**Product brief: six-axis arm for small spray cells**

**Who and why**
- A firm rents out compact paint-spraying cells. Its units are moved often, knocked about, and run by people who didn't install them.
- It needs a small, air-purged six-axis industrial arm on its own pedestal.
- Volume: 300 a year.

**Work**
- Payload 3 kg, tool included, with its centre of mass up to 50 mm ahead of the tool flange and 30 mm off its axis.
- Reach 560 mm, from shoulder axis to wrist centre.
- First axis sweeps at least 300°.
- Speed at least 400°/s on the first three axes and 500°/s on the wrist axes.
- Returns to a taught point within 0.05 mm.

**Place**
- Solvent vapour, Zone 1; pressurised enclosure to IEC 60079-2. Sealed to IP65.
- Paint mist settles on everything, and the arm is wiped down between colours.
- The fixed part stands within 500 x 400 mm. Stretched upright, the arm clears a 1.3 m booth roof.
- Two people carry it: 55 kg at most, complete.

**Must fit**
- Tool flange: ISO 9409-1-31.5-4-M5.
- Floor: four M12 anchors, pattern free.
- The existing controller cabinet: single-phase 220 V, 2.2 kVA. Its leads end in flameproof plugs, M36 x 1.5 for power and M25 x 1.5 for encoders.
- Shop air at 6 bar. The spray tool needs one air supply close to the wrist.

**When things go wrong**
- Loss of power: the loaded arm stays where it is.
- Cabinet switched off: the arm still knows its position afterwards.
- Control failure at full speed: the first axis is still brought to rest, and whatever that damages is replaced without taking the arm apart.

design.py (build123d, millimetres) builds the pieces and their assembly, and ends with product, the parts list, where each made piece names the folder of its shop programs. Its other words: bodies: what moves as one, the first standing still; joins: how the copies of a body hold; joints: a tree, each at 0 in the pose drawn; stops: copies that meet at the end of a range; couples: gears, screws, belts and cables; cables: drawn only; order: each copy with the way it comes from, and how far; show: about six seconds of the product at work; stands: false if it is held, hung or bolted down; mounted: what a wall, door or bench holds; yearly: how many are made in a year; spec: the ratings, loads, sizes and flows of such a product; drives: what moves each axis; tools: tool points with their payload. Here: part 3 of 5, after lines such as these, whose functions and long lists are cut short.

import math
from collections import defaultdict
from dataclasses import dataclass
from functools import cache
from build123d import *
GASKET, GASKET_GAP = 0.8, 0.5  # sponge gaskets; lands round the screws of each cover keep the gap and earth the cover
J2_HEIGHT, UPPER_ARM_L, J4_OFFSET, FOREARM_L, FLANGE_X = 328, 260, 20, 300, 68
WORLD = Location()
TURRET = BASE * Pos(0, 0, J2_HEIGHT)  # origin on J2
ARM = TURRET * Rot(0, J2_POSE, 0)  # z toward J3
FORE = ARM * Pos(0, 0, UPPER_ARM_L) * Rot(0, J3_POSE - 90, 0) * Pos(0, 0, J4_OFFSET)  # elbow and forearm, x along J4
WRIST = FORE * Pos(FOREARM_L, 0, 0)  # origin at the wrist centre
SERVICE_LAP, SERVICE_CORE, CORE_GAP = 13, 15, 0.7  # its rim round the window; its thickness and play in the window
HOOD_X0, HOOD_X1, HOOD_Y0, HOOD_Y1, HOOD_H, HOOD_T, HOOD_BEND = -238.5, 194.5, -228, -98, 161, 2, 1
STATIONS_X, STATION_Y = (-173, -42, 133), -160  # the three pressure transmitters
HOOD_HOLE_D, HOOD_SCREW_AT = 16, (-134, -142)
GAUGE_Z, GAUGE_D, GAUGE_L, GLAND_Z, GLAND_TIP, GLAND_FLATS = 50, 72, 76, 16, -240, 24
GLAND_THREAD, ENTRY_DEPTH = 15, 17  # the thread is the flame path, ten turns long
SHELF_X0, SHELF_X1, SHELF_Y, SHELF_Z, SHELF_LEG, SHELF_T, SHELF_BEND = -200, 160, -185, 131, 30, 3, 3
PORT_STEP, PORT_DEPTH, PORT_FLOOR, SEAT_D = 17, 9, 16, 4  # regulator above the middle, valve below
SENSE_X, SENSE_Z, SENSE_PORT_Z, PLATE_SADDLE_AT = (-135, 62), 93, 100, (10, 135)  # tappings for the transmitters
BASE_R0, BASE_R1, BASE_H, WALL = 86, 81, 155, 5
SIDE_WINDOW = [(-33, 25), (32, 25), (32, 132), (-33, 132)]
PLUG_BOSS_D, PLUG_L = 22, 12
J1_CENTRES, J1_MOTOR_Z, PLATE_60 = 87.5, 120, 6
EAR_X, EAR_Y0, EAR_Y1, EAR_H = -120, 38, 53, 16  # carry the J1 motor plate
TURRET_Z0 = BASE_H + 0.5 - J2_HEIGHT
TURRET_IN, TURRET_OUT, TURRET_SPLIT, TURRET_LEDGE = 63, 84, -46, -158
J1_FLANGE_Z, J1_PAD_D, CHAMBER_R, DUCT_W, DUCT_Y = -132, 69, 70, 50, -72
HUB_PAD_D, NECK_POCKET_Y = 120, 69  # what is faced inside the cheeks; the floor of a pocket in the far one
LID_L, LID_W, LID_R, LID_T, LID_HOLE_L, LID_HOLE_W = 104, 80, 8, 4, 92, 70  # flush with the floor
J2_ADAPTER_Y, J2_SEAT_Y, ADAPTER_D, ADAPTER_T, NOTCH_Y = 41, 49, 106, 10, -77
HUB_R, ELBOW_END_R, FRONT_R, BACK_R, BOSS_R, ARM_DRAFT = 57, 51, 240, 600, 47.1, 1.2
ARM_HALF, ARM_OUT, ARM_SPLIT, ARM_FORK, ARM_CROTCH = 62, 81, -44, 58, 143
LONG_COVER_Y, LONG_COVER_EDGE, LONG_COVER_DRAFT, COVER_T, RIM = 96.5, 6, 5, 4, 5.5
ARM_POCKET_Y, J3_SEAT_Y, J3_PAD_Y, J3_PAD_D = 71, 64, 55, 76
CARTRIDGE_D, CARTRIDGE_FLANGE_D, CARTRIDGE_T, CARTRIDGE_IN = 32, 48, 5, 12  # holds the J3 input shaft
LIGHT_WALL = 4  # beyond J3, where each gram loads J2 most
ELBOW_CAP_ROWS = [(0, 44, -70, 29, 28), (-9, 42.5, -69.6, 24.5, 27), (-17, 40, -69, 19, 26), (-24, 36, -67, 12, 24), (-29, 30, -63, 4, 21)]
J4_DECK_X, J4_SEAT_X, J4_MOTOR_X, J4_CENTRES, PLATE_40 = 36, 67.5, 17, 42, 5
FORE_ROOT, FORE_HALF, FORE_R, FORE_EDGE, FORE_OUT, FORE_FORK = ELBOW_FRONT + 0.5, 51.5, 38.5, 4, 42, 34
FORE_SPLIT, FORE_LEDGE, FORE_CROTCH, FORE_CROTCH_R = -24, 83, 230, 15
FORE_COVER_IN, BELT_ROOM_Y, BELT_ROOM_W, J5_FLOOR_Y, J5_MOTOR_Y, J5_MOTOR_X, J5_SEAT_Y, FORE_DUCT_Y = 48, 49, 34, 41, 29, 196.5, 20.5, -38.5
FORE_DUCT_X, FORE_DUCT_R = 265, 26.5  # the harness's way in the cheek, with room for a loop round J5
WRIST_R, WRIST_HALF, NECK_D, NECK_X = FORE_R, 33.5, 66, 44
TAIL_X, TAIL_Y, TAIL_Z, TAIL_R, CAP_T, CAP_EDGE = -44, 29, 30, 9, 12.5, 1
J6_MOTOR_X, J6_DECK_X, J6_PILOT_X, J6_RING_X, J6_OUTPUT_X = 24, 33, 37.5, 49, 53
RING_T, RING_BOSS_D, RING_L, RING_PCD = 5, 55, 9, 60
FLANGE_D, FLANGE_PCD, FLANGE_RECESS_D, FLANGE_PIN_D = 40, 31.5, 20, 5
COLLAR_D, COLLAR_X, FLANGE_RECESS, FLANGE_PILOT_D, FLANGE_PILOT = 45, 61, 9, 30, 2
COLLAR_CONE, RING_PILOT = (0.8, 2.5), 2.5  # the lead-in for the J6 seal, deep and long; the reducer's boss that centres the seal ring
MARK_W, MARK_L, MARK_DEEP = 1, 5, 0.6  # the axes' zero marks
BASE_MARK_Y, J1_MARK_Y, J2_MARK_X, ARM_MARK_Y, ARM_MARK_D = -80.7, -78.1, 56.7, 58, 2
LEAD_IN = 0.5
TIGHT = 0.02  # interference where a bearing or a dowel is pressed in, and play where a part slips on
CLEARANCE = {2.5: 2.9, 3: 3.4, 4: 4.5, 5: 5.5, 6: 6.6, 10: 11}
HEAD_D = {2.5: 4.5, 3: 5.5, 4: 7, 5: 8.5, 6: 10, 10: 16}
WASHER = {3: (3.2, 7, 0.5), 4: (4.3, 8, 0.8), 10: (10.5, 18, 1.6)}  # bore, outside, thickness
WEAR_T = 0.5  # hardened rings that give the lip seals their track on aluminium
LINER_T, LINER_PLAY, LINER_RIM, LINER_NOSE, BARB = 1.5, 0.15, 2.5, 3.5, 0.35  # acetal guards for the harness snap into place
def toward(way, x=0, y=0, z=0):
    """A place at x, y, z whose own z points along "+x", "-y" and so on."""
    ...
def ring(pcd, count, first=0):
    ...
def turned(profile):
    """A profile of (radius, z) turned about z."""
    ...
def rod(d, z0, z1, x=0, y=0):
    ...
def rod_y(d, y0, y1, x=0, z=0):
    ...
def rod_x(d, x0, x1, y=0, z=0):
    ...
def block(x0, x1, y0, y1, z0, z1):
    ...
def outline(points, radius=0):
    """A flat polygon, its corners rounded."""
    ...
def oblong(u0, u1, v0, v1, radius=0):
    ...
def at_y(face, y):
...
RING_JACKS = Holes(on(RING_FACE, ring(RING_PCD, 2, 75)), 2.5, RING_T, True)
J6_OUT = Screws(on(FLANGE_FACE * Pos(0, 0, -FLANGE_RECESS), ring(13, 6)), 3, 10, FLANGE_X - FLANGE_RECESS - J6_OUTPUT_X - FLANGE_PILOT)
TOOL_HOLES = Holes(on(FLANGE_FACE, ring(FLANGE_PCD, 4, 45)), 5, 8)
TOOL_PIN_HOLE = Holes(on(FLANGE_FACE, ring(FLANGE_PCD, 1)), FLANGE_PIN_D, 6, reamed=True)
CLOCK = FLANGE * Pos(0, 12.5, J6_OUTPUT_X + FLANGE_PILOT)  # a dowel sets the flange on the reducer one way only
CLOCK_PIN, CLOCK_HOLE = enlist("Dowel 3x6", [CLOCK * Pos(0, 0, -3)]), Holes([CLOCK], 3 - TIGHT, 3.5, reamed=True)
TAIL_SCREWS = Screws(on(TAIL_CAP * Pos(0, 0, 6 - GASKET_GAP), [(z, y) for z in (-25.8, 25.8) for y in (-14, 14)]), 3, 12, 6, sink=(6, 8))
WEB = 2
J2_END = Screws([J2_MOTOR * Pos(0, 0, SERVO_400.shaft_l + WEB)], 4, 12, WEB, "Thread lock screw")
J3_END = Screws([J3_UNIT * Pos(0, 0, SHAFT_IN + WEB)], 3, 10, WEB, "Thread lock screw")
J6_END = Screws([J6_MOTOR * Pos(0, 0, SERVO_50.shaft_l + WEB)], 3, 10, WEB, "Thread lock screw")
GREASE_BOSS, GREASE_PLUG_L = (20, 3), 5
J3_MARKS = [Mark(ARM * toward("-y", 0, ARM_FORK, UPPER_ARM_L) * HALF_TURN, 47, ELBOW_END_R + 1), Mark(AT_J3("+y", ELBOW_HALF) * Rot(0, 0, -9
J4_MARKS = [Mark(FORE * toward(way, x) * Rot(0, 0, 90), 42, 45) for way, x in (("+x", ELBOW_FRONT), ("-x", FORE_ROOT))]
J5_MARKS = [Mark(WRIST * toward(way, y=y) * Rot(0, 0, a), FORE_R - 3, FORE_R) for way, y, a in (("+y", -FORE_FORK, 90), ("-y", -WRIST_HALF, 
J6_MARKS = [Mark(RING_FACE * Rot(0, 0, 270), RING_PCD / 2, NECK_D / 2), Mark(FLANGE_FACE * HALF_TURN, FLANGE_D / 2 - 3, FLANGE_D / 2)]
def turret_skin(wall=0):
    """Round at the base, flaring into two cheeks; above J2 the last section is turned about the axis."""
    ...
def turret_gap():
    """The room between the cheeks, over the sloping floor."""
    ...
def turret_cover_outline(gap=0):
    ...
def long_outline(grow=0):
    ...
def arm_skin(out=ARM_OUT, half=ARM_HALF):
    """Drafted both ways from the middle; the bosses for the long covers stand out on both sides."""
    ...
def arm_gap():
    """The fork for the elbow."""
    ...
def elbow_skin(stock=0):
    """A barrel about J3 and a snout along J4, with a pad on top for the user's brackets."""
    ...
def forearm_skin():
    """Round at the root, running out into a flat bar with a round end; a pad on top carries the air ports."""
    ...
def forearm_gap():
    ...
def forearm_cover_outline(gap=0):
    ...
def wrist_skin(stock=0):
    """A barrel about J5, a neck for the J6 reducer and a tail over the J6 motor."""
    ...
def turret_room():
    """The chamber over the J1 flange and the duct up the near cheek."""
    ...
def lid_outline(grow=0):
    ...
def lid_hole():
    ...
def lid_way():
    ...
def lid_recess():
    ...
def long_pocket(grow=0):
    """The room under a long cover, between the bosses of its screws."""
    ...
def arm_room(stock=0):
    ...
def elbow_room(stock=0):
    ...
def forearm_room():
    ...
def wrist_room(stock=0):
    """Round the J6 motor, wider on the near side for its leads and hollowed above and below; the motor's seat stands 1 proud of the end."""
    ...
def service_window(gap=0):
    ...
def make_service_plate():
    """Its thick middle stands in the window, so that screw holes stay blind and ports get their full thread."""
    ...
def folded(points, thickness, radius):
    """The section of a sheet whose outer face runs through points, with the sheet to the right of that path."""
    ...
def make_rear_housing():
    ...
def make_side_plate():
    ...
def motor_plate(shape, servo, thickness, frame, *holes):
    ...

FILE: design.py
def make_j1_motor_plate():
    with BuildSketch() as s:
        RectangleRounded(62, 62, 5)
        add(oblong(-33, -9, -EAR_Y1, EAR_Y1, 4))
        fillet(s.vertices().filter_by(lambda v: abs(v.X + 9) < 0.1 and abs(v.Y) < 40), 6)
    return motor_plate(s.sketch, SERVO_400, PLATE_60, J1_MOTOR, J1_MOTOR_SCREWS.tapped, J1_PLATE_SCREWS.clear)


def make_j3_motor_plate():
    return motor_plate(oblong(-37, 37, -30, 30, 6), SERVO_200, PLATE_60, J3_MOTOR, J3_MOTOR_SCREWS.tapped, J3_PLATE_SCREWS.tapped)


def make_j5_motor_plate():
    return motor_plate(oblong(-21, 21, -31.5, 31.5, 6), SERVO_50, PLATE_40, J5_MOTOR, J5_MOTOR_SCREWS.tapped, J5_PLATE_SCREWS.clear)


def bracket_legs():
    return [oblong(LEG_Z0 + J4_CENTRES, LEG_Z1 + J4_CENTRES, s * LEG_Y0, s * LEG_Y1, 2) for s in (-1, 1)]


def make_j4_motor_bracket():
    """A plate on two legs that straddle the belt."""
    x0, x1 = LEG_Z0 + J4_CENTRES, LEG_Z1 + J4_CENTRES
    with BuildSketch() as s:
        RectangleRounded(41, 41, 5)
        add([oblong(x0, x1, side * 14, side * LEG_Y1, 2) for side in (-1, 1)])
        fillet(s.vertices().filter_by(lambda v: abs(abs(v.Y) - 14) < 2.1 and abs(v.X - 20.5) < 0.1 and abs(v.Y) < 15), 3.5)
        fillet(s.vertices().filter_by(lambda v: abs(abs(v.Y) - 20.5) < 0.1 and abs(v.X - x0) < 0.1), 3.5)
    with BuildPart() as p:
        add(motor_plate(s.sketch, SERVO_100, PLATE_40, J4_MOTOR, J4_MOTOR_SCREWS.tapped))
        extrude(bracket_legs(), J4_DECK_X - J4_MOTOR_X)
        cut(J4_MOTOR, J4_BRACKET_SCREWS.clear)
    return p.part


# ---------------------------------------------------------------- turret
TURRET_CHEEK_ZONE = block(-99, 99, -120, TURRET_SPLIT, TURRET_LEDGE, 99)


@cache
def turret_blank():
    """The turret with its cheek still on it, and both cover seats."""
    with BuildPart() as p:
        add(turret_skin())
        add(turret_gap(), mode=Mode.SUBTRACT)
        add([slab_y(turret_cover_outline(), s * TURRET_OUT, s * 110) for s in (-1, 1)], mode=Mode.SUBTRACT)
        add(turret_room(), mode=Mode.SUBTRACT)
        cut(TURRET, *J1_BORES)
    return p.part


def turret_neck_pocket():
    return oblong(-DUCT_W / 2, DUCT_W / 2, -84, -60, 8)


@cache
def make_turret():
    with BuildPart() as p:
        add(turret_blank())
        add(TURRET_CHEEK_ZONE, mode=Mode.SUBTRACT)
        add([lid_recess(), lid_way(), slab_y(turret_neck_pocket(), NECK_POCKET_Y, TURRET_OUT)], mode=Mode.SUBTRACT)
        cut(TURRET, *J2_CHEEK_BORES, J1_OUT.clear, J2_OUT.clear, DOG_BORE, DOG_THREAD, SLEEVE_SCREWS.tapped, TURRET_EARTH_SCREW.tapped, LID_SCREWS.tapped,
            TURRET_SPLIT_SCREWS.tapped, TURRET_DOWELS.fast, TURRET_COVER_SCREWS[1].tapped)
        add([block(-MARK_W / 2, MARK_W / 2, -BASE_R0, J1_MARK_Y, TURRET_Z0, TURRET_Z0 + MARK_L),
             block(J2_MARK_X, BASE_R0, TURRET_IN, TURRET_IN + MARK_L, -MARK_W / 2, MARK_W / 2)], mode=Mode.SUBTRACT)  # zero marks
    return p.part


def cheek_notch():
    """Where the harness crosses the rim of the J2 bearing."""
    return oblong(-DUCT_W / 2, DUCT_W / 2, -70, -20, 6)


@cache
def make_turret_cheek():
    with BuildPart() as p:
        add(turret_blank())
        add(TURRET_CHEEK_ZONE, mode=Mode.INTERSECT)
        add(slab_y(cheek_notch(), -TURRET_OUT, NOTCH_Y), mode=Mode.SUBTRACT)
        cut(TURRET, *J2_BEARING_BORES, TURRET_SPLIT_SCREWS.clear, TURRET_DOWELS.loose, TURRET_DOWELS.slot, TURRET_COVER_SCREWS[-1].tapped, TURRET_SADDLE_SCREWS.tapped)
    return p.part


@cache
def turret_cover_room():
    bosses = [toward("+y", x, 80, z) * Solid.make_cone(5.5, 7, 22) for x, z in TURRET_COVER_POINTS]
    return (turret_skin(COVER_T) & block(-70, 70, TURRET_OUT - 2, 110, -80, 70)).cut(*bosses)


@cache
def make_turret_cover():
    with BuildPart() as p:
        add(slab_y(turret_cover_outline(0.5), TURRET_OUT + GASKET_GAP, 110))
        add(within(TURRET, TURRET_COVER_LANDS))
        add(turret_skin(), mode=Mode.INTERSECT)
        add(turret_cover_room(), mode=Mode.SUBTRACT)
        cut(TURRET, TURRET_COVER_SCREWS[1].clear)
    return p.part


def make_turret_lid():
    """Closes the hole through which the J1 screws are driven.."""
    with BuildPart() as p:
        extrude(lid_outline(), LID_T)
        add(within(LID, LID_SCREWS.lands()))
        cut(LID, LID_SCREWS.clear)
    return p.part


def revolved(profile):
    """A profile of (radius, z) turned about z; a third number is the radius that rounds that corner."""
    with BuildPart() as p:
        with BuildSketch(Plane.XZ) as s:
            Polygon(*(corner[:2] for corner in profile), align=None)
            for r, z, radius in (corner for corner in profile if len(corner) > 2):
                fillet(s.vertices().sort_by_distance((r, z))[0], radius)
        revolve(axis=Axis.Z)
    return p.part


# Steel sleeves keep the harness off the hollow input shafts of J1 and J4. They are reamed and coated with PTFE, and the harness fills 41% of each.
SLEEVE_BARB, BARB_L, MOUTH_L, MOUTH_R = 0.3, 2, 4, 3  # the barb passes through the shaft; the mouth reaches so far to each side of the tube's end


def barbed_end(tube, end):
    """A sleeve's free end at z = end, from the bore outward."""
    r, bore = tube[0] / 2, tube[1] / 2
    return [(bore, end), (r - 0.1, end), (r + SLEEVE_BARB, end - 1.4), (r + SLEEVE_BARB, end - BARB_L), (r, end - BARB_L)]

def mouth_profiles(tube):
    """A mouth that snaps over a sleeve's barb, with the tube's end at z = 0: its outside, its trumpet, and its socket with the groove."""
    r, bore = tube[0] / 2, tube[1] / 2
    rim, groove, catch = bore + MOUTH_R + 1, r + SLEEVE_BARB + 0.05, -BARB_L - 0.15
    return ([(r + 1.7, -MOUTH_L), (r + 1.7, 0), (rim, MOUTH_L / 2), (rim, MOUTH_L)], [(rim, MOUTH_L), (bore, MOUTH_L, MOUTH_R), (bore, 0)],
            [(groove, 0), (groove, catch), (r, catch), (r, 1 - MOUTH_L), (r + 0.4, -MOUTH_L)])


J1_SLEEVE, PILOT_R_J1, FLANGE_R = UNDER_TURRET(J1_FLANGE_Z), (J1_BORES[-1].d - 2 * TIGHT) / 2, J4_SLEEVE_D / 2 + TIGHT
J1_SLEEVE_PROFILE = [*barbed_end(SLEEVE_TUBE, SLEEVE_L), (SLEEVE_TUBE[0] / 2, SLEEVE_PILOT), (PILOT_R_J1 - 0.3, SLEEVE_PILOT), (PILOT_R_J1, SLEEVE_PILOT - 0.3), (PILOT_R_J1, 0),
                     (SLEEVE_FLANGE_D / 2, 0), (SLEEVE_FLANGE_D / 2, -SLEEVE_FLANGE_T), (SLEEVE_TUBE[1] / 2, -SLEEVE_FLANGE_T, 4)]
J4_SLEEVE_PROFILE = [*barbed_end(J4_SLEEVE_TUBE, J4_SLEEVE_L), (J4_SLEEVE_TUBE[0] / 2, 0), (FLANGE_R, 0), (FLANGE_R, LEAD_IN - J4_SLEEVE_T), (FLANGE_R - LEAD_IN, -J4_SLEEVE_T),
                     (J4_SLEEVE_TUBE[1] / 2, -J4_SLEEVE_T, 3.5)]


def make_j1_sleeve():
    """Hangs from the turret, centred by its pilot.."""
    with BuildPart() as p:
        add(revolved(J1_SLEEVE_PROFILE))
        cut(J1_SLEEVE, SLEEVE_SCREWS.clear)
    return p.part


def make_j4_sleeve():
    """Pressed into the forearm.."""
    return revolved(J4_SLEEVE_PROFILE)


def make_mouth(tube):
    """Eases the harness out of a sleeve's free end.."""
    outside, trumpet, socket = mouth_profiles(tube)
    return revolved(outside + trumpet[1:] + socket)


def make_j1_mouth():
    return make_mouth(SLEEVE_TUBE)


def make_j4_mouth():
    return make_mouth(J4_SLEEVE_TUBE)


def liner_profiles(stub):
    """A liner whose rim lies on a stub's end at z = 0 and whose bead snaps behind the step: its outside from the nose, and its inside with two round lips."""
    r, lip = stub.bore.d / 2 - LINER_PLAY, LINER_RIM if stub.bore.d > 40 else LINER_T
    bead, rim, catch, end = stub.bore.d / 2 + BARB, stub.bore.d / 2 + LINER_RIM, -stub.lined - 0.1, -stub.lined - LINER_NOSE
    return ([(r - 0.1, end), (bead, catch - 1), (bead, catch), (r, catch), (r, 0), (rim, 0), (rim, lip, 1)], [(r - LINER_T, lip, lip), (r - LINER_T, end, LINER_T - 0.3)])


@cache
def make_stub_liner():
    """Covers both edges of the J2 and the J3 stub's bore.."""
    outside, inside = liner_profiles(J2_STUB)
    return revolved(outside + inside)


def make_j5_liner():
    outside, inside = liner_profiles(J5_STUB)
    return revolved(outside + inside)


def make_saddle():
    half, foot, top = SADDLE_SPAN / 2 + SADDLE_T, SADDLE_SPAN / 2 + SADDLE_T + SADDLE_FOOT, SADDLE_H + SADDLE_T
    with BuildPart() as p:
        add(slab_y(folded([(-foot, SADDLE_T), (-half, SADDLE_T), (-half, top), (half, top), (half, SADDLE_T), (foot, SADDLE_T)], SADDLE_T, SADDLE_T), -SADDLE_W / 2, SADDLE_W / 2))
        with Locations([(x, y, SADDLE_T) for x, y in ring(SADDLE_HOLES, 2)]):
            Hole(CLEARANCE[3] / 2, SADDLE_T)
    return p.part


# ---------------------------------------------------------------- upper arm
@cache
def arm_blank():
    with BuildPart() as p:
        add(arm_skin())
        add(arm_gap(), mode=Mode.SUBTRACT)
        add(arm_room(), mode=Mode.SUBTRACT)
        add([slab_y(long_pocket(), s * ARM_POCKET_Y, s * ARM_OUT) for s in (-1, 1)], mode=Mode.SUBTRACT)
    return p.part


@cache
def make_upper_arm():
    with BuildPart() as p:
        add(arm_blank())
        add(block(-99, 99, -99, ARM_SPLIT, -99, 400), mode=Mode.SUBTRACT)
        cut(ARM, *ADAPTER_BORES, *J3_CHEEK_BORES, J3_WINDOW, ADAPTER_SCREWS.tapped, J3_RING.clear, J3_PLATE_SCREWS.clear, LONG_COVER_SCREWS[1].tapped,
            *(s.tapped for s in ARM_SPLIT_SCREWS), ARM_DOWELS.fast, CARTRIDGE_SCREWS.tapped, BELT_ROOM_NOZZLE, BELT_ROOM_VENT, J3_MARKS[0])
        add(rod_x(ARM_MARK_D, HUB_R, HUB_R + 3, ARM_MARK_Y, 0), mode=Mode.SUBTRACT)  # zero mark
    return p.part


@cache
def make_arm_cheek():
    with BuildPart() as p:
        add(arm_blank())
        add(block(-99, 99, -99, ARM_SPLIT, -99, 400), mode=Mode.INTERSECT)
        add(J2_STUB.solid(ARM))
        cut(ARM, J2_STUB.bore, J2_STUB.step, *J3_BEARING_BORES, *(s.clear for s in ARM_SPLIT_SCREWS), ARM_DOWELS.loose, ARM_DOWELS.slot, LONG_COVER_SCREWS[-1].tapped,
            HUB_SADDLE_SCREWS.tapped, ARM_CLIP_SCREW.tapped, CONNECTOR_SCREWS.tapped, BRANCH_SCREW.tapped)
    return p.part


def long_cover_body(stock=0):
    start = ARM_OUT + GASKET_GAP - stock
    with BuildPart() as p:
        extrude(at_y(long_outline(stock * math.tan(math.radians(LONG_COVER_DRAFT))), -start), LONG_COVER_Y - start, taper=LONG_COVER_DRAFT)
        fillet(p.faces().sort_by(Axis.Y)[0].edges(), LONG_COVER_EDGE)
    return p.part


def long_cover_room():
    with BuildPart() as p:
        extrude(at_y(long_outline(0.4 - RIM), 4 - ARM_OUT), LONG_COVER_Y - COVER_T - ARM_OUT + 4, taper=LONG_COVER_DRAFT)
        fillet(p.faces().sort_by(Axis.Y)[0].edges(), 3)
        add([toward("-y", x, 5 - ARM_OUT, z) * Solid.make_cone(5, 8, 18) for x, z in LONG_COVER_POINTS], mode=Mode.SUBTRACT)
    return p.part


@cache
def make_near_long_cover():
    with BuildPart() as p:
        add(long_cover_body())
        add(long_cover_room(), mode=Mode.SUBTRACT)
        add(within(ARM, LONG_COVER_SCREWS[-1].lands()))
        cut(ARM, LONG_COVER_SCREWS[-1].clear)
    return p.part


def make_far_long_cover():
    with BuildPart() as p:
        add(make_near_long_cover())
        mirror(about=Plane.XZ, mode=Mode.REPLACE)
    return p.part


ADAPTER_PLAY = 0.06
ADAPTER_R = (ADAPTER_D - ADAPTER_PLAY) / 2
ADAPTER_OUTSIDE = [(ADAPTER_R - LEAD_IN, 0), (ADAPTER_R, LEAD_IN), (ADAPTER_R, ADAPTER_T)]
ADAPTER_INSIDE = [(SIZE_20.outer_d / 2, ADAPTER_T), (SIZE_20.outer_d / 2, J2_SEAT_Y - J2_ADAPTER_Y), (SERVO_400.pilot / 2, J2_SEAT_Y - J2_ADAPTER_Y), (SERVO_400.pilot / 2, 0)]


def make_j2_adapter():
    """Centres motor and reducer on each other, and both in the upper arm.."""
    inner, outer, deep = ADAPTER_GROOVE
    seat = J2_SEAT_Y - J2_ADAPTER_Y
    with BuildPart() as p:
        add(revolved(ADAPTER_OUTSIDE + ADAPTER_INSIDE))
        with BuildSketch(Plane.XY.offset(seat)):
            Circle(outer / 2)
            Circle(inner / 2, mode=Mode.SUBTRACT)
        extrude(amount=-deep, mode=Mode.SUBTRACT)
        cut(J2_MOTOR, ADAPTER_SCREWS.clear, J2_RING.tapped, J2_MOTOR_SCREWS.tapped)
    return p.part


SEAT_R, SHOULDER_R, SHAFT_SEATS = (SHAFT_BEARING[1] - TIGHT / 2) / 2, 10.5, (SHAFT_COLLAR_Z - SHAFT_BEARING[2], CARTRIDGE_OUT + SHAFT_BEARING[2])
PILOT_R, CARTRIDGE_SEAT = (CARTRIDGE_D - TIGHT) / 2, CARTRIDGE_OUT + CARTRIDGE_T
CARTRIDGE_OUTSIDE = [(PILOT_R - LEAD_IN, CARTRIDGE_IN), (PILOT_R, CARTRIDGE_IN - LEAD_IN), (PILOT_R, CARTRIDGE_SEAT), (CARTRIDGE_FLANGE_D / 2, CARTRIDGE_SEAT), (CARTRIDGE_FLANGE_D / 2, CARTRIDGE_OUT)]
CARTRIDGE_MOUTHS = [[(SEAT_R + LEAD_IN, end), (SEAT_R, end - s * LEAD_IN), (SEAT_R, seat), (SHOULDER_R, seat)] for s, end, seat in zip((1, -1), (CARTRIDGE_IN, CARTRIDGE_OUT), SHAFT_SEATS)]


def make_j3_cartridge():
    """Holds the input shaft's two bearings apart, and its grease seal."""
    with BuildPart() as p:
        add(revolved(CARTRIDGE_OUTSIDE + CARTRIDGE_MOUTHS[1] + CARTRIDGE_MOUTHS[0][::-1]))
        cut(J3_UNIT, CARTRIDGE_SCREWS.clear)
    return p.part


COLLAR_R, COLLAR_END = SHAFT_SEAL[0] / 2, CARTRIDGE_IN + 0.5
SHAFT_PROFILE = [(0, -SHAFT_OUT), (SHAFT_D / 2 - LEAD_IN, -SHAFT_OUT), (SHAFT_D / 2, LEAD_IN - SHAFT_OUT), (SHAFT_D / 2, SHAFT_COLLAR_Z), (COLLAR_R, SHAFT_COLLAR_Z),
                 (COLLAR_R, COLLAR_END - LEAD_IN), (COLLAR_R - LEAD_IN, COLLAR_END), (SHAFT_END_D / 2, COLLAR_END), (SHAFT_END_D / 2, SHAFT_IN - LEAD_IN), (SHAFT_END_D / 2 - LEAD_IN, SHAFT_IN), (0, SHAFT_IN)]
SHAFT_FLATS = [(SHAFT_FLAT, COLLAR_END + 0.2, SHAFT_IN), (J3_PULLEY.flat, -SHAFT_OUT, -15)]  # height over the axis, from, to


def make_j3_shaft():
    with BuildPart() as p:
        add(revolved(SHAFT_PROFILE))
        add([block(x, 9, -9, 9, z0, z1) for x, z0, z1 in SHAFT_FLATS], mode=Mode.SUBTRACT)
        cut(J3_UNIT, J3_END.tapped)
    return p.part


def make_pulley(pulley):
    low, tip, half, grooves = pulley.hub + pulley.flange, TIP_R[pulley.pitch], HTD[pulley.pitch][1] / 2, pulley.grooves()
    rim = lambda centre: centre.normalized() * pulley.radius
    with BuildPart() as p:
        with BuildSketch(Plane.XY.offset(low)):
            with BuildLine():
                for (left, floor, right), (following, _, _) in zip(grooves, grooves[1:] + grooves[:1]):
                    a, b = (floor + (centre - floor).normalized() * half for centre in (left, right))
                    RadiusArc(rim(left), a, -tip)
                    ThreePointArc(a, floor - floor.normalized() * half, b)
                    RadiusArc(b, rim(right), -tip)
                    RadiusArc(rim(right), rim(following), -pulley.radius)
            make_face()
        extrude(amount=pulley.width)
        if pulley.hub:
            add(rod(pulley.hub_d, 0, pulley.hub))
        if pulley.flange:
            add([rod(2 * pulley.radius + 4, z, z + pulley.flange) for z in (pulley.hub, low + pulley.width)])
        add(rod(pulley.bore + TIGHT, 0, 50), mode=Mode.SUBTRACT)
        cut(WORLD, pulley.tapped)
    return p.part


def make_j1_pulley():
    return make_pulley(J1_PULLEY)


def make_j3_pulley():
    return make_pulley(J3_PULLEY)


def make_j4_pulley():
    return make_pulley(J4_PULLEY)


def make_j5_pulley():
    return make_pulley(J5_PULLEY)


# ---------------------------------------------------------------- elbow and forearm
@cache
def make_elbow_housing():
    with BuildPart() as p:
        add(elbow_skin())
        add(J3_STUB.solid(FORE))
        add(elbow_room(), mode=Mode.SUBTRACT)
        cut(FORE, *J3_ELBOW_BORES, *J4_BORES, J3_STUB.bore, J3_STUB.step)
        cut(FORE, J3_OUT.clear, J4_OUT.clear, J4_BRACKET_SCREWS.tapped, ELBOW_CAP_SCREWS.tapped, ELBOW_PAD_HOLES, ELBOW_EARTH_SCREW.tapped, ELBOW_CLIP_SCREW.tapped,
            J3_MARKS[1], J4_MARKS[0])
    return p.part


def elbow_cap_room():
    depth = -ELBOW_CAP_ROWS[-1][0]
    rows = [(3, *ELBOW_CAP_ROWS[0][1:]), *ELBOW_CAP_ROWS[1:-2], (COVER_T - depth, 33.5, -65.5, 8.5, 23)]
    return lofted(rows, LIGHT_WALL).cut(*(toward("-x", 4, y, z) * Solid.make_cone(5.5, 7, 35) for y, z in ELBOW_CAP_POINTS))


@cache
def make_elbow_cover():
    with BuildPart() as p:
        add(lofted(ELBOW_CAP_ROWS))
        add(elbow_cap_room(), mode=Mode.SUBTRACT)
        add(within(ELBOW_CAP, ELBOW_CAP_SCREWS.lands()))
        cut(ELBOW_CAP, ELBOW_CAP_SCREWS.clear)
    return p.part


FORE_CHEEK_ZONE = block(FORE_LEDGE, 400, -99, FORE_SPLIT, -99, 99)


@cache
def forearm_blank():
    with BuildPart() as p:
        add(forearm_skin())
        add(forearm_gap(), mode=Mode.SUBTRACT)
        add([slab_y(forearm_cover_outline(), s * FORE_OUT, s * 60) for s in (-1, 1)], mode=Mode.SUBTRACT)
        add(forearm_room(), mode=Mode.SUBTRACT)
    return p.part


def j5_pockets():
    """The well for the J5 motor's plate and the belt's way, each with the y of its floor."""
    with BuildSketch() as way:
        add(oblong(J5_MOTOR_X, FOREARM_L, -17, 17))
        with Locations((FOREARM_L, 0)):
            Circle(FLAT_14.inner_pcd / 2 + 4.5)
    return [(oblong(J5_MOTOR_X - 24, J5_MOTOR_X + 24, -32.5, 32.5, 5.5), J5_MOTOR_Y), (way.sketch.face(), J5_FLOOR_Y)]


def forearm_duct():
    with BuildSketch() as s:
        with Locations(((FORE_DUCT_X + FOREARM_L) / 2, 0)):
            SlotCenterToCenter(FOREARM_L - FORE_DUCT_X, 2 * FORE_DUCT_R)
        add(oblong(205, FOREARM_L, -24, 24, 8))
    return s.sketch.face()


@cache
def make_forearm():
    with BuildPart() as p:
        add(forearm_blank())
        add(FORE_CHEEK_ZONE, mode=Mode.SUBTRACT)
        add([slab_y(shape, y, FORE_OUT) for shape, y in j5_pockets()], mode=Mode.SUBTRACT)
        cut(FORE, *FORE_ROOT_BORES, *J5_CHEEK_BORES, J4_RING.tapped, J5_OUT.clear, J5_PLATE_SCREWS.tapped, AIR_PORTS, FORE_CLIP_SCREW.tapped, FORE_DOWELS.fast,
            *(s.tapped for s in FORE_SPLIT_SCREWS + FORE_COVER_SCREWS[1]), FORE_EARTH_SCREW.tapped, J4_MARKS[1])
    return p.part


@cache
def make_forearm_cheek():
    with BuildPart() as p:
        add(forearm_blank())
        add(FORE_CHEEK_ZONE, mode=Mode.INTERSECT)
        add(J5_STUB.solid(FORE))
        add(slab_y(forearm_duct(), -FORE_OUT, FORE_DUCT_Y), mode=Mode.SUBTRACT)
        cut(FORE, J5_STUB.bore, J5_STUB.step, FORE_DOWELS.loose, FORE_DOWELS.slot, *(s.clear for s in FORE_SPLIT_SCREWS), *(s.tapped for s in FORE_COVER_SCREWS[-1]), J5_MARKS[0])
    return p.part


def forearm_cover_room():
    start = 160
    with BuildPart() as p:
        with BuildSketch(Plane.XZ.offset(3 - FORE_OUT)):
            with Locations(((start + FOREARM_L) / 2, 0)):
                SlotCenterToCenter(FOREARM_L - start, 2 * (FORE_R - 4.5))
        extrude(amount=FORE_COVER_IN - FORE_OUT + 3, dir=(0, 1, 0), taper=8)
        fillet(p.faces().sort_by(Axis.Y)[-1].edges(), 2.5)
        add([toward("+y", x, FORE_OUT - 4, z) * Solid.make_cone(5, 7, 11) for x, z in FORE_COVER_REAR + FORE_COVER_FRONT], mode=Mode.SUBTRACT)
    return p.part


def belt_room():
    """Milled into the cover, so that the pulleys clear it whatever the core does.."""
    with BuildSketch() as s:
        with Locations(((J5_MOTOR_X + FOREARM_L) / 2, 0)):
            SlotCenterToCenter(FOREARM_L - J5_MOTOR_X, BELT_ROOM_W)
    return slab_y(s.sketch.face(), FORE_COVER_IN - 1, BELT_ROOM_Y)


@cache
def make_forearm_cover():
    with BuildPart() as p:
        add(forearm_skin())
        add(slab_y(forearm_cover_outline(0.5), FORE_OUT + GASKET_GAP, 60), mode=Mode.INTERSECT)
        add([forearm_cover_room(), belt_room()], mode=Mode.SUBTRACT)
        add(within(FORE, *(s.lands() for s in FORE_COVER_SCREWS[1])))
        cut(FORE, *(s.clear for s in FORE_COVER_SCREWS[1]))
    return p.part


# ---------------------------------------------------------------- wrist
@cache
def make_wrist_body():
    with BuildPart() as p:
        add(wrist_skin())
        add(wrist_room(), mode=Mode.SUBTRACT)
        cut(WRIST, *J5_WRIST_BORES, *J5_BEARING_BORES, *J6_BORES)
        cut(WRIST, J5_RING.tapped, J6_RING.tapped, J6_MOTOR_SCREWS.tapped, TAIL_SCREWS.tapped, J5_MARKS[1])
    return p.part


TAIL_OUTLINE, TAIL_ROOM = oblong(-TAIL_Z, TAIL_Z, -TAIL_Y, TAIL_Y, TAIL_R), slab_z(oblong(-21.5, 21.5, -24, 24, 6), 0, CAP_T - 2.5)


@cache
def make_tail_cap():
    """Closes the wrist behind the J6 encoder.."""
    with BuildPart() as p:
        extrude(TAIL_OUTLINE, CAP_T)
        chamfer(p.faces().sort_by(Axis.Z)[-1].edges(), CAP_EDGE)
        add(TAIL_ROOM, mode=Mode.SUBTRACT)
        add(within(TAIL_CAP, TAIL_SCREWS.lands()))
        cut(TAIL_CAP, TAIL_SCREWS.clear)
    return p.part


SEAL_RING = J6_UNIT * Pos(0, 0, J6_RING_X)
RING_OUTSIDE = [(NECK_D / 2, 0), (NECK_D / 2, RING_T), (RING_BOSS_D / 2 - 0.3, RING_T), (RING_BOSS_D / 2 - 0.3, RING_L - LEAD_IN), (RING_BOSS_D / 2 - 0.3 - LEAD_IN, RING_L)]
RING_INSIDE = [(COLLAR_D / 2 + 0.3, RING_L), (COLLAR_D / 2 + 0.3, RING_L - 1), (CUP_11_D / 2, RING_L - 1), (CUP_11_D / 2, LEAD_IN), (CUP_11_D / 2 + LEAD_IN, 0)]


def make_seal_ring():
    with BuildPart() as p:
        add(revolved(RING_OUTSIDE + RING_INSIDE))
        cut(SEAL_RING, J6_RING.clear, RING_SCREWS.clear, RING_JACKS, J6_MARKS[0])
    return p.part


TOOL_FLANGE = FLANGE * Pos(0, 0, J6_OUTPUT_X)
FLANGE_L, COLLAR_L = FLANGE_X - J6_OUTPUT_X, COLLAR_X - J6_OUTPUT_X
FLANGE_OUTSIDE = [(COLLAR_D / 2 - LEAD_IN, 0.2), (COLLAR_D / 2, 0.2 + LEAD_IN), (COLLAR_D / 2, COLLAR_L - COLLAR_CONE[1], 2), (COLLAR_D / 2 - COLLAR_CONE[0], COLLAR_L),
                  (FLANGE_D / 2, COLLAR_L), (FLANGE_D / 2, FLANGE_L - LEAD_IN), (FLANGE_D / 2 - LEAD_IN, FLANGE_L)]
FLANGE_FRONT = [(FLANGE_RECESS_D / 2 + LEAD_IN, FLANGE_L), (FLANGE_RECESS_D / 2, FLANGE_L - LEAD_IN), (FLANGE_RECESS_D / 2, FLANGE_L - FLANGE_RECESS), (0, FLANGE_L - FLANGE_RECESS)]
FLANGE_BACK = [(0, FLANGE_PILOT), (FLANGE_PILOT_D / 2 + 0.01, FLANGE_PILOT), (FLANGE_PILOT_D / 2 + 0.01, 0.2 + LEAD_IN), (FLANGE_PILOT_D / 2 + 0.01 + LEAD_IN, 0.2)]


def clock_slot():
    with BuildSketch() as s:
        SlotCenterToCenter(0.6, CLOCK_HOLE.d + 2 * TIGHT, rotation=90)
    return CLOCK * slab_z(s.sketch.face(), 0, CLOCK_HOLE.depth)


def make_tool_flange():
    with BuildPart() as p:
        add(revolved(FLANGE_OUTSIDE + FLANGE_FRONT + FLANGE_BACK))
        cut(TOOL_FLANGE, J6_OUT.clear, TOOL_HOLES, TOOL_PIN_HOLE, [clock_slot()], J6_MARKS[1])
    return p.part


# ---------------------------------------------------------------- flat gaskets, each the face that it seals
def gasket(face):
    with BuildPart() as p:
        extrude(face, GASKET / 2, both=True)
    return p.part


BEHIND = Pos(0, 0, -GASKET_GAP / 2)
TURRET_SEAT, LONG_SEAT, FORE_SEAT = (toward("+y", y=y + GASKET_GAP) for y in (TURRET_OUT, ARM_OUT, FORE_OUT))


def framed(plate, window):
    """A plate's seat, less the window that it covers."""
    return (face_at(plate, WORLD) - window).faces().sort_by(SortBy.AREA)[-1]


def make_service_gasket():
    return gasket(framed(make_service_plate(), service_window()))


def make_side_gasket():
    return gasket(framed(make_side_plate(), outline(SIDE_WINDOW, 5)))


def make_rear_gasket():
    return gasket(face_at(make_rear_housing(), toward("-x")))

def make_lid_gasket():
    return gasket(framed(make_turret_lid(), lid_hole()))


def make_turret_gasket():
    return gasket(face_at(make_turret_cover(), TURRET_SEAT))


def make_long_gasket():
    return gasket(face_at(make_far_long_cover(), LONG_SEAT))


def make_elbow_gasket():
    return gasket(face_at(make_elbow_cover(), toward("-x")))


def make_forearm_gasket():
    return gasket(face_at(make_forearm_cover(), FORE_SEAT))


def make_tail_gasket():
    return gasket(face_at(make_tail_cap(), WORLD))


# ---------------------------------------------------------------- bought: servos, reducers, belts, bearings and seals
def servo_section(servo):
    """The frame's square, its corners grooved for the driver."""
    with BuildSketch() as s:
        Rectangle(servo.size, servo.size)
        with PolarLocations(servo.pcd / 2 + 5, 4, 45):
            SlotCenterToCenter(10, HEAD_D[servo.screw] + 1, mode=Mode.SUBTRACT)
    return s.sketch.face()


def tail_d(servo):
    return servo.shaft - 3


@cache
def make_stator(servo):
    with BuildPart() as p:
        with BuildSketch():
            Rectangle(servo.size, servo.size)
            Circle(servo.corner / 2, mode=Mode.INTERSECT)
            with PolarLocations(servo.pcd / 2, 4, 45):
                Circle(CLEARANCE[servo.screw] / 2, mode=Mode.SUBTRACT)
        extrude(amount=-servo.flange)
        add(slab_z(servo_section(servo), -servo.stator, -servo.flange))
        add(turned([(0, 0), (servo.pilot / 2 - 0.01, 0), (servo.pilot / 2 - 0.01, 2), (servo.pilot / 2 - LEAD_IN, 2.5), (0, 2.5)]))
        add([rod(servo.shaft + 0.06, -9, 3), rod(servo.rotor + 0.8, 4 - servo.stator, -7), rod(tail_d(servo) + 0.06, -servo.stator, -9)], mode=Mode.SUBTRACT)
    return p.part


SHAFT_ENDS = {SERVO_400: (J2_END, J2_MOTOR), SERVO_50: (J6_END, J6_MOTOR)}  # shafts that are tapped at the end


@cache
def make_rotor(servo):
    r, core, tail, end = servo.shaft / 2, servo.rotor / 2, tail_d(servo) / 2, -servo.stator - BRAKE_L - 6
    with BuildPart() as p:
        add(turned([(0, servo.shaft_l), (r - LEAD_IN, servo.shaft_l), (r, servo.shaft_l - LEAD_IN), (r, -7.1), (core, -7.1),
                    (core, 4.1 - servo.stator), (tail, 4.1 - servo.stator), (tail, end), (0, end)]))
        add(block(servo.flat, 9, -9, 9, 4, servo.shaft_l), mode=Mode.SUBTRACT)
        if servo in SHAFT_ENDS:
            screw, frame = SHAFT_ENDS[servo]
            cut(frame, screw.tapped)
    return p.part


@cache
def make_brake(servo):
    with BuildPart() as p:
        add(slab_z(servo_section(servo), -servo.stator - BRAKE_L, -servo.stator))
        add(rod(tail_d(servo) + 0.4, -servo.stator - BRAKE_L, -servo.stator), mode=Mode.SUBTRACT)
    return p.part


def plug_nose(servo, play=0):
    """One corner is cut off as a key."""
    x0, x1, high = servo.socket
    x0, x1, y0, y1 = x0 + 1 - play, x1 - 1 + play, POST_Y + 1.3 - play, PLUG_Y1 - 1 + play
    return slab_z(outline([(x0, y0), (x1, y0), (x1, y1 - 2), (x1 - 2, y1), (x0, y1)]), -high, PLUG_NOSE + play - high)


def anchor_outline(grow=0):
    return oblong(ANCHOR_X - ANCHOR_W / 2 - grow, ANCHOR_X + ANCHOR_W / 2 + grow, ANCHOR_Y - ANCHOR_T, ANCHOR_Y, 0.5)


@cache
def make_encoder(axis):
    """The encoder's cap, from the brake's back at z = 0; against its flat lies the keyed socket for power, brake and encoder."""
    servo = MOTORS[axis][0]
    x0, x1, high = servo.socket
    with BuildPart() as p:
        add(rod(servo.encoder_d, -servo.encoder, 0))
        fillet(p.faces().sort_by(Axis.Z)[0].edges(), 2)
        add([block(x0 - 0.3, x1, -x1, x1, -servo.encoder, 0), rod(tail_d(servo) + 0.4, -7, 0)], mode=Mode.SUBTRACT)
        extrude(oblong(x0 - 2, x1, PLUG_Y0, PLUG_Y1, 1), -high)
        extrude(oblong(x0 - 2, x1, PLUG_Y0, POST_Y, 1), -POST_H)
        if servo.size == 40:
            extrude(oblong(ANCHOR_X - ANCHOR_W / 2, ANCHOR_X + ANCHOR_W / 2, 0, ANCHOR_Y, 0.5), -1.5)
            extrude(anchor_outline(), -ANCHOR_H)
            add(slab_z(anchor_outline(0.8), -ANCHOR_H, 1.5 - ANCHOR_H))
        add(plug_nose(servo, 0.1), mode=Mode.SUBTRACT)
        cut(ENCODERS[axis], PLUG_SCREWS[axis].tapped)
    return p.part


@cache
def make_motor_plug(axis):
    """An angled plug, no higher than the encoder's cap; its screw holds it in the socket."""
    servo = MOTORS[axis][0]
    x0, x1, high = servo.socket
    with BuildPart() as p:
        add([slab_z(oblong(x0, x1, POST_Y + 0.3, PLUG_Y1, 1), -high - servo.plug, -high), slab_z(oblong(x0, x1, PLUG_Y0, 0, 1), -POST_H - PLUG_EAR, -POST_H), plug_nose(servo)])
        cut(ENCODERS[axis], PLUG_SCREWS[axis].clear)
    return p.part


def make_cable_tie():
    """Round the J6 motor's tab and three lines of 3 that lie on it."""
    loop = lambda grow: oblong(ANCHOR_X - ANCHOR_W / 2 - grow, ANCHOR_X + ANCHOR_W / 2 + grow, ANCHOR_Y - ANCHOR_T - grow, ANCHOR_Y + 3 + grow, 0.5 + grow)
    with BuildPart() as p:
        extrude(loop(TIE_T), TIE_W / 2, both=True)
        add(block(ANCHOR_X - 2, ANCHOR_X + 2, ANCHOR_Y - ANCHOR_T - 3.5, ANCHOR_Y - ANCHOR_T, -2, 2))  # its head
        extrude(loop(0), TIE_W / 2, both=True, mode=Mode.SUBTRACT)
    return p.part


def clip_loop(d):
    """The middle of a P-clip's loop."""
    return Vector(-d / 2 - CLIP_WALL - CLIP_EAR, 0, d / 2 + CLIP_WALL)


@cache
def make_clip(d):
    """Band and rubber liner in one, its screw tight."""
    x, _, z = clip_loop(d)
    with BuildPart() as p:
        with BuildSketch():
            Circle(CLIP_W / 2)
            add(oblong(x, 0, -CLIP_W / 2, CLIP_W / 2))
            Circle(CLEARANCE[4] / 2, mode=Mode.SUBTRACT)
        extrude(amount=CLIP_TAB)
        add(rod_y(2 * z - 0.1, -CLIP_W / 2, CLIP_W / 2, x, z))
        add(rod_y(d, -CLIP_W / 2, CLIP_W / 2, x, z), mode=Mode.SUBTRACT)
    return p.part


HAT_T, CUP_T, RUN = 2.5, 0.5, 0.05  # the flexspline's brim and wall; play between parts that turn


def race(unit, play=0):
    """The crossed rollers' track, a right-angled ridge round the inner ring."""
    r, z, high = unit.inner_d / 2 + play, (unit.ring + HAT_T) / 2, unit.size / 8
    return [(r, z - high), (r + high, z), (r, z + high)]


@cache
def make_flexspline(unit, hole):
    brim, r, top = unit.inner_d / 2 + 1, unit.cup / 2, unit.high - HAT_T - 0.5
    with BuildPart() as p:
        add(revolved([(0, 0), (brim, 0), (brim, HAT_T), (r, HAT_T), (r, top), (r - CUP_T, top), (r - CUP_T, HAT_T), (0, HAT_T)]))
        if unit.ends:
            d, length = unit.ends[0]
            add(rod(d, 0, -length))
        add(rod(hole, -unit.high, unit.high), mode=Mode.SUBTRACT)
    return p.part


def make_output_bearing(unit, frame, holes):
    """The crossed-roller bearing's outer ring, which carries the flexspline's brim."""
    r, brim, bore = unit.outer_d / 2 - 0.01, unit.inner_d / 2 + 1, unit.inner_d / 2 + RUN
    with BuildPart() as p:
        add(revolved([(brim, 0), (r - 0.3, 0), (r, 0.3), (r, unit.ring - LEAD_IN), (r - LEAD_IN, unit.ring), (bore, unit.ring), *race(unit, RUN)[::-1], (bore, HAT_T), (brim, HAT_T)]))
        cut(frame, holes)
    return p.part


def make_circular_spline(unit, frame, holes, hole):
    """The toothed ring, in one with the bearing's inner ring and the end cover, whose boss takes the input shaft or a grease plug."""
    r, bore, low, cover = unit.inner_d / 2 - 0.01, unit.cup / 2 + RUN, HAT_T + 0.3, unit.high - HAT_T
    boss, end = (unit.ends[1] if unit.ends else GREASE_BOSS)
    with BuildPart() as p:
        add(revolved([(bore, low), (r, low), *race(unit, -0.01), (r, unit.high - 0.3), (r - 0.3, unit.high),
                      (boss / 2, unit.high), (boss / 2, unit.high + end), (hole / 2, unit.high + end), (hole / 2, cover), (bore, cover)]))
        cut(frame, holes)
    return p.part


def cam(unit):
    top = unit.high - HAT_T - 0.6
    return rod(unit.cup - 2 * (CUP_T + RUN), top - 0.4 * unit.size, top)


def make_driving_generator(unit, d, bore, z0, z1, flat):
    """A wave generator with a shaft of its own, hollow or not; flat is the pulley's: height, from, to."""
    with BuildPart() as p:
        add(rod(d, z0, z1))
        chamfer(p.edges().filter_by(GeomType.CIRCLE), 0.3)
        add(cam(unit))
        add(block(flat[0], d, -d, d, *flat[1:]), mode=Mode.SUBTRACT)
        if bore:
            add(rod(bore, z0, z1), mode=Mode.SUBTRACT)
    return p.part


def make_driven_generator(disc, d, flat, z0, end, screw):
    """A wave generator with a D-shaped bore, its web drawn onto the shaft's end."""
    with BuildPart() as p:
        add([disc, rod(d + 7, z0, end + WEB)])
        add(rod(d + 0.02, z0, end) - block(flat + 0.01, d, -d, d, z0, end), mode=Mode.SUBTRACT)
        add(turned([(0, z0), (d / 2 + LEAD_IN, z0), (flat, z0 + LEAD_IN + d / 2 - flat), (0, z0 + LEAD_IN + d / 2 - flat)]), mode=Mode.SUBTRACT)
        add([rod(CLEARANCE[screw], end, end + WEB), rod(HEAD_D[screw] + 1, end + WEB, end + 20)], mode=Mode.SUBTRACT)
    return p.part


CUP_R, OUTPUT_R = 14, 20  # of the J6 unit


def make_j6_circular_spline():
    """The toothed ring, with the flange that shows between wrist and seal ring, and a pilot for each."""
    r, bore, seat, front = CUP_11_D / 2 - 0.01, CUP_R + RUN, OUTPUT_R + RUN, J6_RING_X + RING_PILOT
    with BuildPart() as p:
        add(revolved([(bore, J6_DECK_X + 0.5), (CUP_11_NOSE_D / 2, J6_DECK_X + 0.5), (CUP_11_NOSE_D / 2, J6_PILOT_X + 0.5), (r - 0.3, J6_PILOT_X + 0.5), (r, J6_PILOT_X + 0.8),
                      (r, NECK_X), (NECK_D / 2, NECK_X), (NECK_D / 2, J6_RING_X), (r, J6_RING_X), (r, front - 0.3), (r - 0.3, front), (seat, front),
                      (seat, NECK_X + 4), (seat + 1.5, NECK_X + 2.5), (seat, NECK_X + 1), (seat, NECK_X + 0.2), (bore, NECK_X + 0.2)]))
        cut(J6_UNIT, J6_RING.clear, RING_SCREWS.tapped)
    return p.part


def make_j6_flexspline():
    """The cup, in one with the output bearing's inner ring."""
    pilot, end, back = FLANGE_PILOT_D / 2, J6_OUTPUT_X + FLANGE_PILOT, NECK_X + 0.5
    with BuildPart() as p:
        add(revolved([(CUP_R - CUP_T, J6_DECK_X + 1), (CUP_R, J6_DECK_X + 1), (CUP_R, back), (OUTPUT_R, back), (OUTPUT_R, NECK_X + 1), (OUTPUT_R + 1.5, NECK_X + 2.5), (OUTPUT_R, NECK_X + 4),
                      (OUTPUT_R, J6_OUTPUT_X), (pilot, J6_OUTPUT_X), (pilot, end - 0.3), (pilot - 0.3, end), (3.2, end), (3.2, back), (CUP_R - CUP_T, back)]))
        cut(J6_UNIT, J6_OUT.tapped, CLOCK_HOLE)
    return p.part


def make_belt(pinion, at, pulley, to, width):
    """In the pinion's frame; it lies on the tips of both wheels, its teeth undrawn."""
    centre, back = (at.inverse() * to).position, HTD[pinion.pitch][3]
    span, angle = math.hypot(centre.X, centre.Y), math.degrees(math.atan2(centre.Y, centre.X))
    sin = (pinion.radius - pulley.radius) / span
    cos = math.sqrt(1 - sin * sin)

    def loop(grow):
        a, b = pinion.radius + grow, pulley.radius + grow
        with BuildSketch() as s:
            with BuildLine():
                ThreePointArc((a * sin, a * cos), (-a, 0), (a * sin, -a * cos))
                Line((a * sin, -a * cos), (span + b * sin, -b * cos))
                ThreePointArc((span + b * sin, -b * cos), (span + b, 0), (span + b * sin, b * cos))
                Line((span + b * sin, b * cos), (a * sin, a * cos))
            make_face()
        return Rot(0, 0, angle) * s.sketch.face()

    low = pinion.hub + pinion.flange + (pinion.width - width) / 2
    with BuildPart() as p:
        add(slab_z(loop(back), low, low + width))
        add(slab_z(loop(0), low, low + width), mode=Mode.SUBTRACT)
    return p.part


@cache
def make_bearing_ring(bore, outside, width, inner):
    r, split, ball = outside / 2, bore / 2 + 0.16 * (outside - bore) + RUN * (not inner), 0.15 * (outside - bore) * (bore > 20)
    track = [(split, 0), *([(split, width / 2 - ball), (split + ball, width / 2), (split, width / 2 + ball)] if ball else []), (split, width)]
    return revolved([*track, (bore / 2, width), (bore / 2, 0)] if inner else [*track, (r - 0.3, width), (r, width - 0.3), (r, 0.3), (r - 0.3, 0)])


def make_lip_seal(shaft, outside, width):
    """Its back at z = 0, on the bore's floor; the lip is drawn a tenth into the shaft, and the rubber jacket a tenth into the bore."""
    r, big, lip = shaft / 2, outside / 2 + 0.1, 0.6 * width
    return revolved([(r + 0.8, 0), (big, 0), (big, width), (r + 0.8, width), (r - 0.1, lip + 0.2), (r - 0.1, lip - 0.2), (r + 0.8, lip - 1)])


@cache
def make_wear_ring(seat, length):
    """Bonded on its seat; the seal goes on over the end at length."""
    bore, r = (seat + TIGHT) / 2, seat / 2 + WEAR_T
    return revolved([(bore, 0), (r, 0), (r, length - LEAD_IN), (r - 0.2, length), (bore, length)])


def make_o_ring(bore, cord):
    with BuildPart() as p:
        Torus((bore + cord) / 2, cord / 2)
    return p.part


# ---------------------------------------------------------------- bought: fittings, purge parts and fasteners
KEY = {2.5: 2, 3: 2.5, 4: 3, 5: 4, 6: 5, 10: 8}
FITTING_H, FITTING_THREAD, TUBE_D, THIN_TUBE_D, TUBE_IN = 17, 4, 4, 3, 11
ELBOW_H, ELBOW_BARB = 5.5, 9  # of the barbed elbow
BOSS_Y, STEM_Z = -210, HOOD_H - HOOD_T  # of the transmitters
SENSE_BOSS = 16  # from the stem's axis to the sensing port


def hexagon(across, z0, z1):
    with BuildSketch() as s:
        RegularPolygon(across / 2, 6, major_radius=False)
    return slab_z(s.sketch.face(), z0, z1)


def nut_body(across, z0, z1):
    """A hexagon with its corners turned off at both ends."""
    r, c = across / 2, 0.05 * across
    return hexagon(across, z0, z1) & turned([(0, z0), (r - 0.1, z0), (1.2 * r, z0 + 1.3 * c), (1.2 * r, z1 - 1.3 * c), (r - 0.1, z1), (0, z1)])


def shank(d, length):
    c = min(0.12 * d, 0.6)
    return [(d / 2, c - length), (d / 2 - c, -length), (0, -length)]


@cache
def make_cap_screw(d, length):
    r = HEAD_D[d] / 2
    with BuildPart() as p:
        add(turned([(0, d), (r - 0.09 * d, d), (r, 0.9 * d), (r, 0), (d / 2, 0), *shank(d, length)]))
        add(hexagon(KEY[d], 0.45 * d, d), mode=Mode.SUBTRACT)
    return p.part


@cache
def make_washer_screw(d, length):
    """A cap screw with a captive washer."""
    _, outside, thick = WASHER[d]
    with BuildPart() as p:
        add([make_cap_screw(d, length), rod(outside, -thick, 0)])
    return p.part


@cache
def make_countersunk_screw(d, length):
    with BuildPart() as p:
        add(turned([(0, 0), (1.12 * d, 0), (d / 2, -0.62 * d), *shank(d, length)]))
        add(hexagon(KEY[d] - 0.5, -0.44 * d, 0), mode=Mode.SUBTRACT)
    return p.part


@cache
def make_set_screw(d, length):
    with BuildPart() as p:
        add(turned([(0, 0), (d / 2, 0), *shank(d, length)]))
        add(hexagon(d / 2, -2.3, 0), mode=Mode.SUBTRACT)
    return p.part


@cache
def make_dowel(d, length):
    c = d / 10
    return revolved([(0, 0), (d / 2 - c, 0), (d / 2, c), (d / 2, length - c), (d / 2 - c, length), (0, length)])


@cache
def make_bush(bore, outside, length):
    return revolved([(bore / 2, 0), (outside / 2, 0), (outside / 2, length), (bore / 2, length)])


def make_spacer():
    with BuildPart() as p:
        add(hexagon(7, 0, SPACER_L))
        cut(SPACER, SPACER_SCREW.tapped, HOOD_SCREW.tapped)
    return p.part


@cache
def make_plug(d, length, head, high, key):
    with BuildPart() as p:
        add(turned([(0, high), (head / 2 - 0.5, high), (head / 2, high - 0.5), (head / 2, 0), (d / 2, 0), *shank(d, length)]))
        add(hexagon(key, -1, high), mode=Mode.SUBTRACT)
    return p.part


@cache
def make_fitting():
    """A push-in fitting for 4 mm tube."""
    with BuildPart() as p:
        add(turned([(0, FITTING_H), (4.7, FITTING_H), (4.7, FITTING_H - 1.2), (3.2, FITTING_H - 1.2), (3.2, 14), (4.8, 13), (4.8, 1), (2.5, 0), *shank(5, FITTING_THREAD)]))
        add(nut_body(10, 0, 11))
        add([rod(TUBE_D, FITTING_H - TUBE_IN, FITTING_H), rod(2.5, -FITTING_THREAD, FITTING_H)], mode=Mode.SUBTRACT)
    return p.part


def make_barbed_elbow():
    """A banjo with a barb for 4 mm tube, under the tool air port.."""
    with BuildPart() as p:
        add([turned([(0, 9), (3.5, 9), (3.5, 0), (2.5, 0), *shank(5, FITTING_THREAD)]), hexagon(7, 9, 11.5), rod_x(3.2, 0, ELBOW_BARB, 0, ELBOW_H)])
        add([rod(2.5, -FITTING_THREAD, ELBOW_H + 1.5), rod_x(2, 0, ELBOW_BARB, 0, ELBOW_H)], mode=Mode.SUBTRACT)
    return p.part


@cache
def make_blanking_plug():
    return revolved([(0, 0), (TUBE_D / 2, 0), (TUBE_D / 2, TUBE_IN + 1), (1.6, TUBE_IN + 1), (1.6, 25), (2.8, 25), (2.8, 28), (0, 28)])


@cache
def make_transmitter():
    """Hung by its stem, which has the sensing port at its side and a test port on top; a notched cap at each end of the housing. Its origin is on the floor."""
    r, half, cap, entry = GAUGE_D / 2, GAUGE_L / 2, 16, BOSS_Y - STATION_Y
    with BuildPart() as p:
        add(rod_x(GAUGE_D - 6, cap - half, half - cap, 0, GAUGE_Z))
        for way in ("+x", "-x"):
            end = toward(way, z=GAUGE_Z)
            add(end * turned([(0, half - cap), (r, half - cap), (r, half - 2), (r - 2, half), (r - 9, half), (r - 10, half - 4), (0, half - 3)]))
            add([end * Rot(0, 0, a) * block(r - 11, r + 1, -4, 4, half - 4, half + 1) for a in range(15, 360, 60)], mode=Mode.SUBTRACT)
        add([rod_y(29, entry, 0, 0, GLAND_Z), rod(28, GAUGE_Z, SHELF_Z - 15), nut_body(30, SHELF_Z - 16, SHELF_Z - SHELF_T), rod(20, SHELF_Z - 5, STEM_Z)])
        add([rod(HOOD_HOLE_D - 1.5, STEM_Z, HOOD_H), rod_x(12, 0, -SENSE_BOSS, 0, SENSE_PORT_Z)])
        add([rod_y(20, entry, entry + ENTRY_DEPTH, 0, GLAND_Z), rod(5, HOOD_H - 6, HOOD_H), rod_x(5, 6 - SENSE_BOSS, -SENSE_BOSS, 0, SENSE_PORT_Z),
             rod(2.5, SENSE_PORT_Z - 5, HOOD_H), rod_x(2.5, 0, -SENSE_BOSS, 0, SENSE_PORT_Z)], mode=Mode.SUBTRACT)
    return p.part


@cache
def make_nut(d, across, high):
    with BuildPart() as p:
        add(nut_body(across, 0, high))
        Hole(d / 2)
    return p.part


@cache
def make_gland():
    """A flameproof gland: a hexagon on the threaded body, and a domed cap nut that squeezes the seal."""
    tip, r = BOSS_Y - GLAND_TIP, GLAND_FLATS / 2 - 0.3
    with BuildPart() as p:
        add(revolved([(0, tip), (r, tip, 4.5), (r, 13), (10, 13), (10, 0), *shank(20, GLAND_THREAD)]))
        add([nut_body(GLAND_FLATS, 0, 6), nut_body(GLAND_FLATS, 11, tip - 5)])
        add(rod(8, -GLAND_THREAD, tip), mode=Mode.SUBTRACT)
    return p.part


SOCKET_IN, PLUG_GRIP, PLUG_BODY = SERVICE_CORE + 10, 8, 30  # the thread behind a socket's flange; how far the inner plug goes on, and its length


def make_socket(d, across, key):
    """A flameproof feed-through socket with a key in its shell: the cabinet's plug goes on in front, the arm's behind.."""
    r = d / 2
    with BuildPart() as p:
        add([turned([(0, 24), (r + 0.5, 24), (r + 1.5, 23), (r + 1.5, 0), (r, 0), *shank(d, SOCKET_IN)]), nut_body(across, 0, 6)])
        tongue = Rot(0, 0, key) * block(r - 4.5, r, -1.5, 1.5, -SOCKET_IN, 24)
        add([rod(d - 3, 10, 24) - tongue, rod(d - 5, -SOCKET_IN, 6 - SOCKET_IN) - tongue], mode=Mode.SUBTRACT)
    return p.part


def make_inner_plug(d):
    """The arm's keyed plug with its coupling ring and cable clamp."""
    r = d / 2
    return revolved([(0, 0), (r, 0), (r, -PLUG_GRIP), (r + 1.5, -PLUG_GRIP), (r + 2, 0.5 - PLUG_GRIP), (r + 2, 6), (r, 8), (r - 1, PLUG_BODY - PLUG_GRIP), (0, PLUG_BODY - PLUG_GRIP)])


REGULATOR_L = 44


def make_regulator():
    """A preset in-line regulator that screws into the manifold."""
    with BuildPart() as p:
        add([turned([(0, REGULATOR_L), (6.5, REGULATOR_L), (7, REGULATOR_L - 0.5), (7, 34), (12, 32), (12, 8), (6, 8), *shank(12, 7)]), nut_body(19, 0, 8)])
        add([rod(4, -7, REGULATOR_L), rod(8, REGULATOR_L - 17, REGULATOR_L)], mode=Mode.SUBTRACT)
    return p.part


def make_purge_valve():
    """A cartridge valve with its coil and plug, drawn open: without current its poppet shuts the seat in the manifold's floor.."""
    with BuildPart() as p:
        add([turned([(0, 48), (6, 48), *shank(12, 7)]), nut_body(19, 0, 8), rod(6, 1.2 - PORT_FLOOR, -7), rod(28, 8, 42), block(-7, 7, -14.5, -8, 18, 34)])
    return p.part


OUTLET_TAP = toward("-x", -11, 0, 13)  # between the poppet and the orifice


def make_outlet_valve():
    """The only way out of the purged room: a poppet, undrawn, and then a measuring orifice.."""
    with BuildPart() as p:
        add([Rot(0, 0, 30) * nut_body(22, 0, 22), turned([(0, 0), (8, 0), *shank(16, PLUG_L)])])
        add([rod(10, -PLUG_L, 20), rod(7, 20, 22), OUTLET_TAP * rod(5, -5, 0), OUTLET_TAP * rod(2.5, -11, 0)], mode=Mode.SUBTRACT)
    return p.part


VALVE_PLUG_D, VALVE_PLUG_L = 18, 50


def make_valve_plug():
    """Ends the purge valve's lead, outside the purged room.."""
    r = VALVE_PLUG_D / 2
    return revolved([(0, 0), (4, 0), (r, 12), (r, VALVE_PLUG_L), (r - 2, VALVE_PLUG_L), (r - 2, VALVE_PLUG_L - 9), (0, VALVE_PLUG_L - 9)])


@cache
def make_earth_lug():
    with BuildPart() as p:
        with BuildSketch():
            Circle(5)
            add(oblong(0, LUG_L, -2, 2))
            Circle(5.3 / 2, mode=Mode.SUBTRACT)
        extrude(amount=LUG_T)
        add(rod_x(5, 8, LUG_L, 0, 2.5))
    return p.part
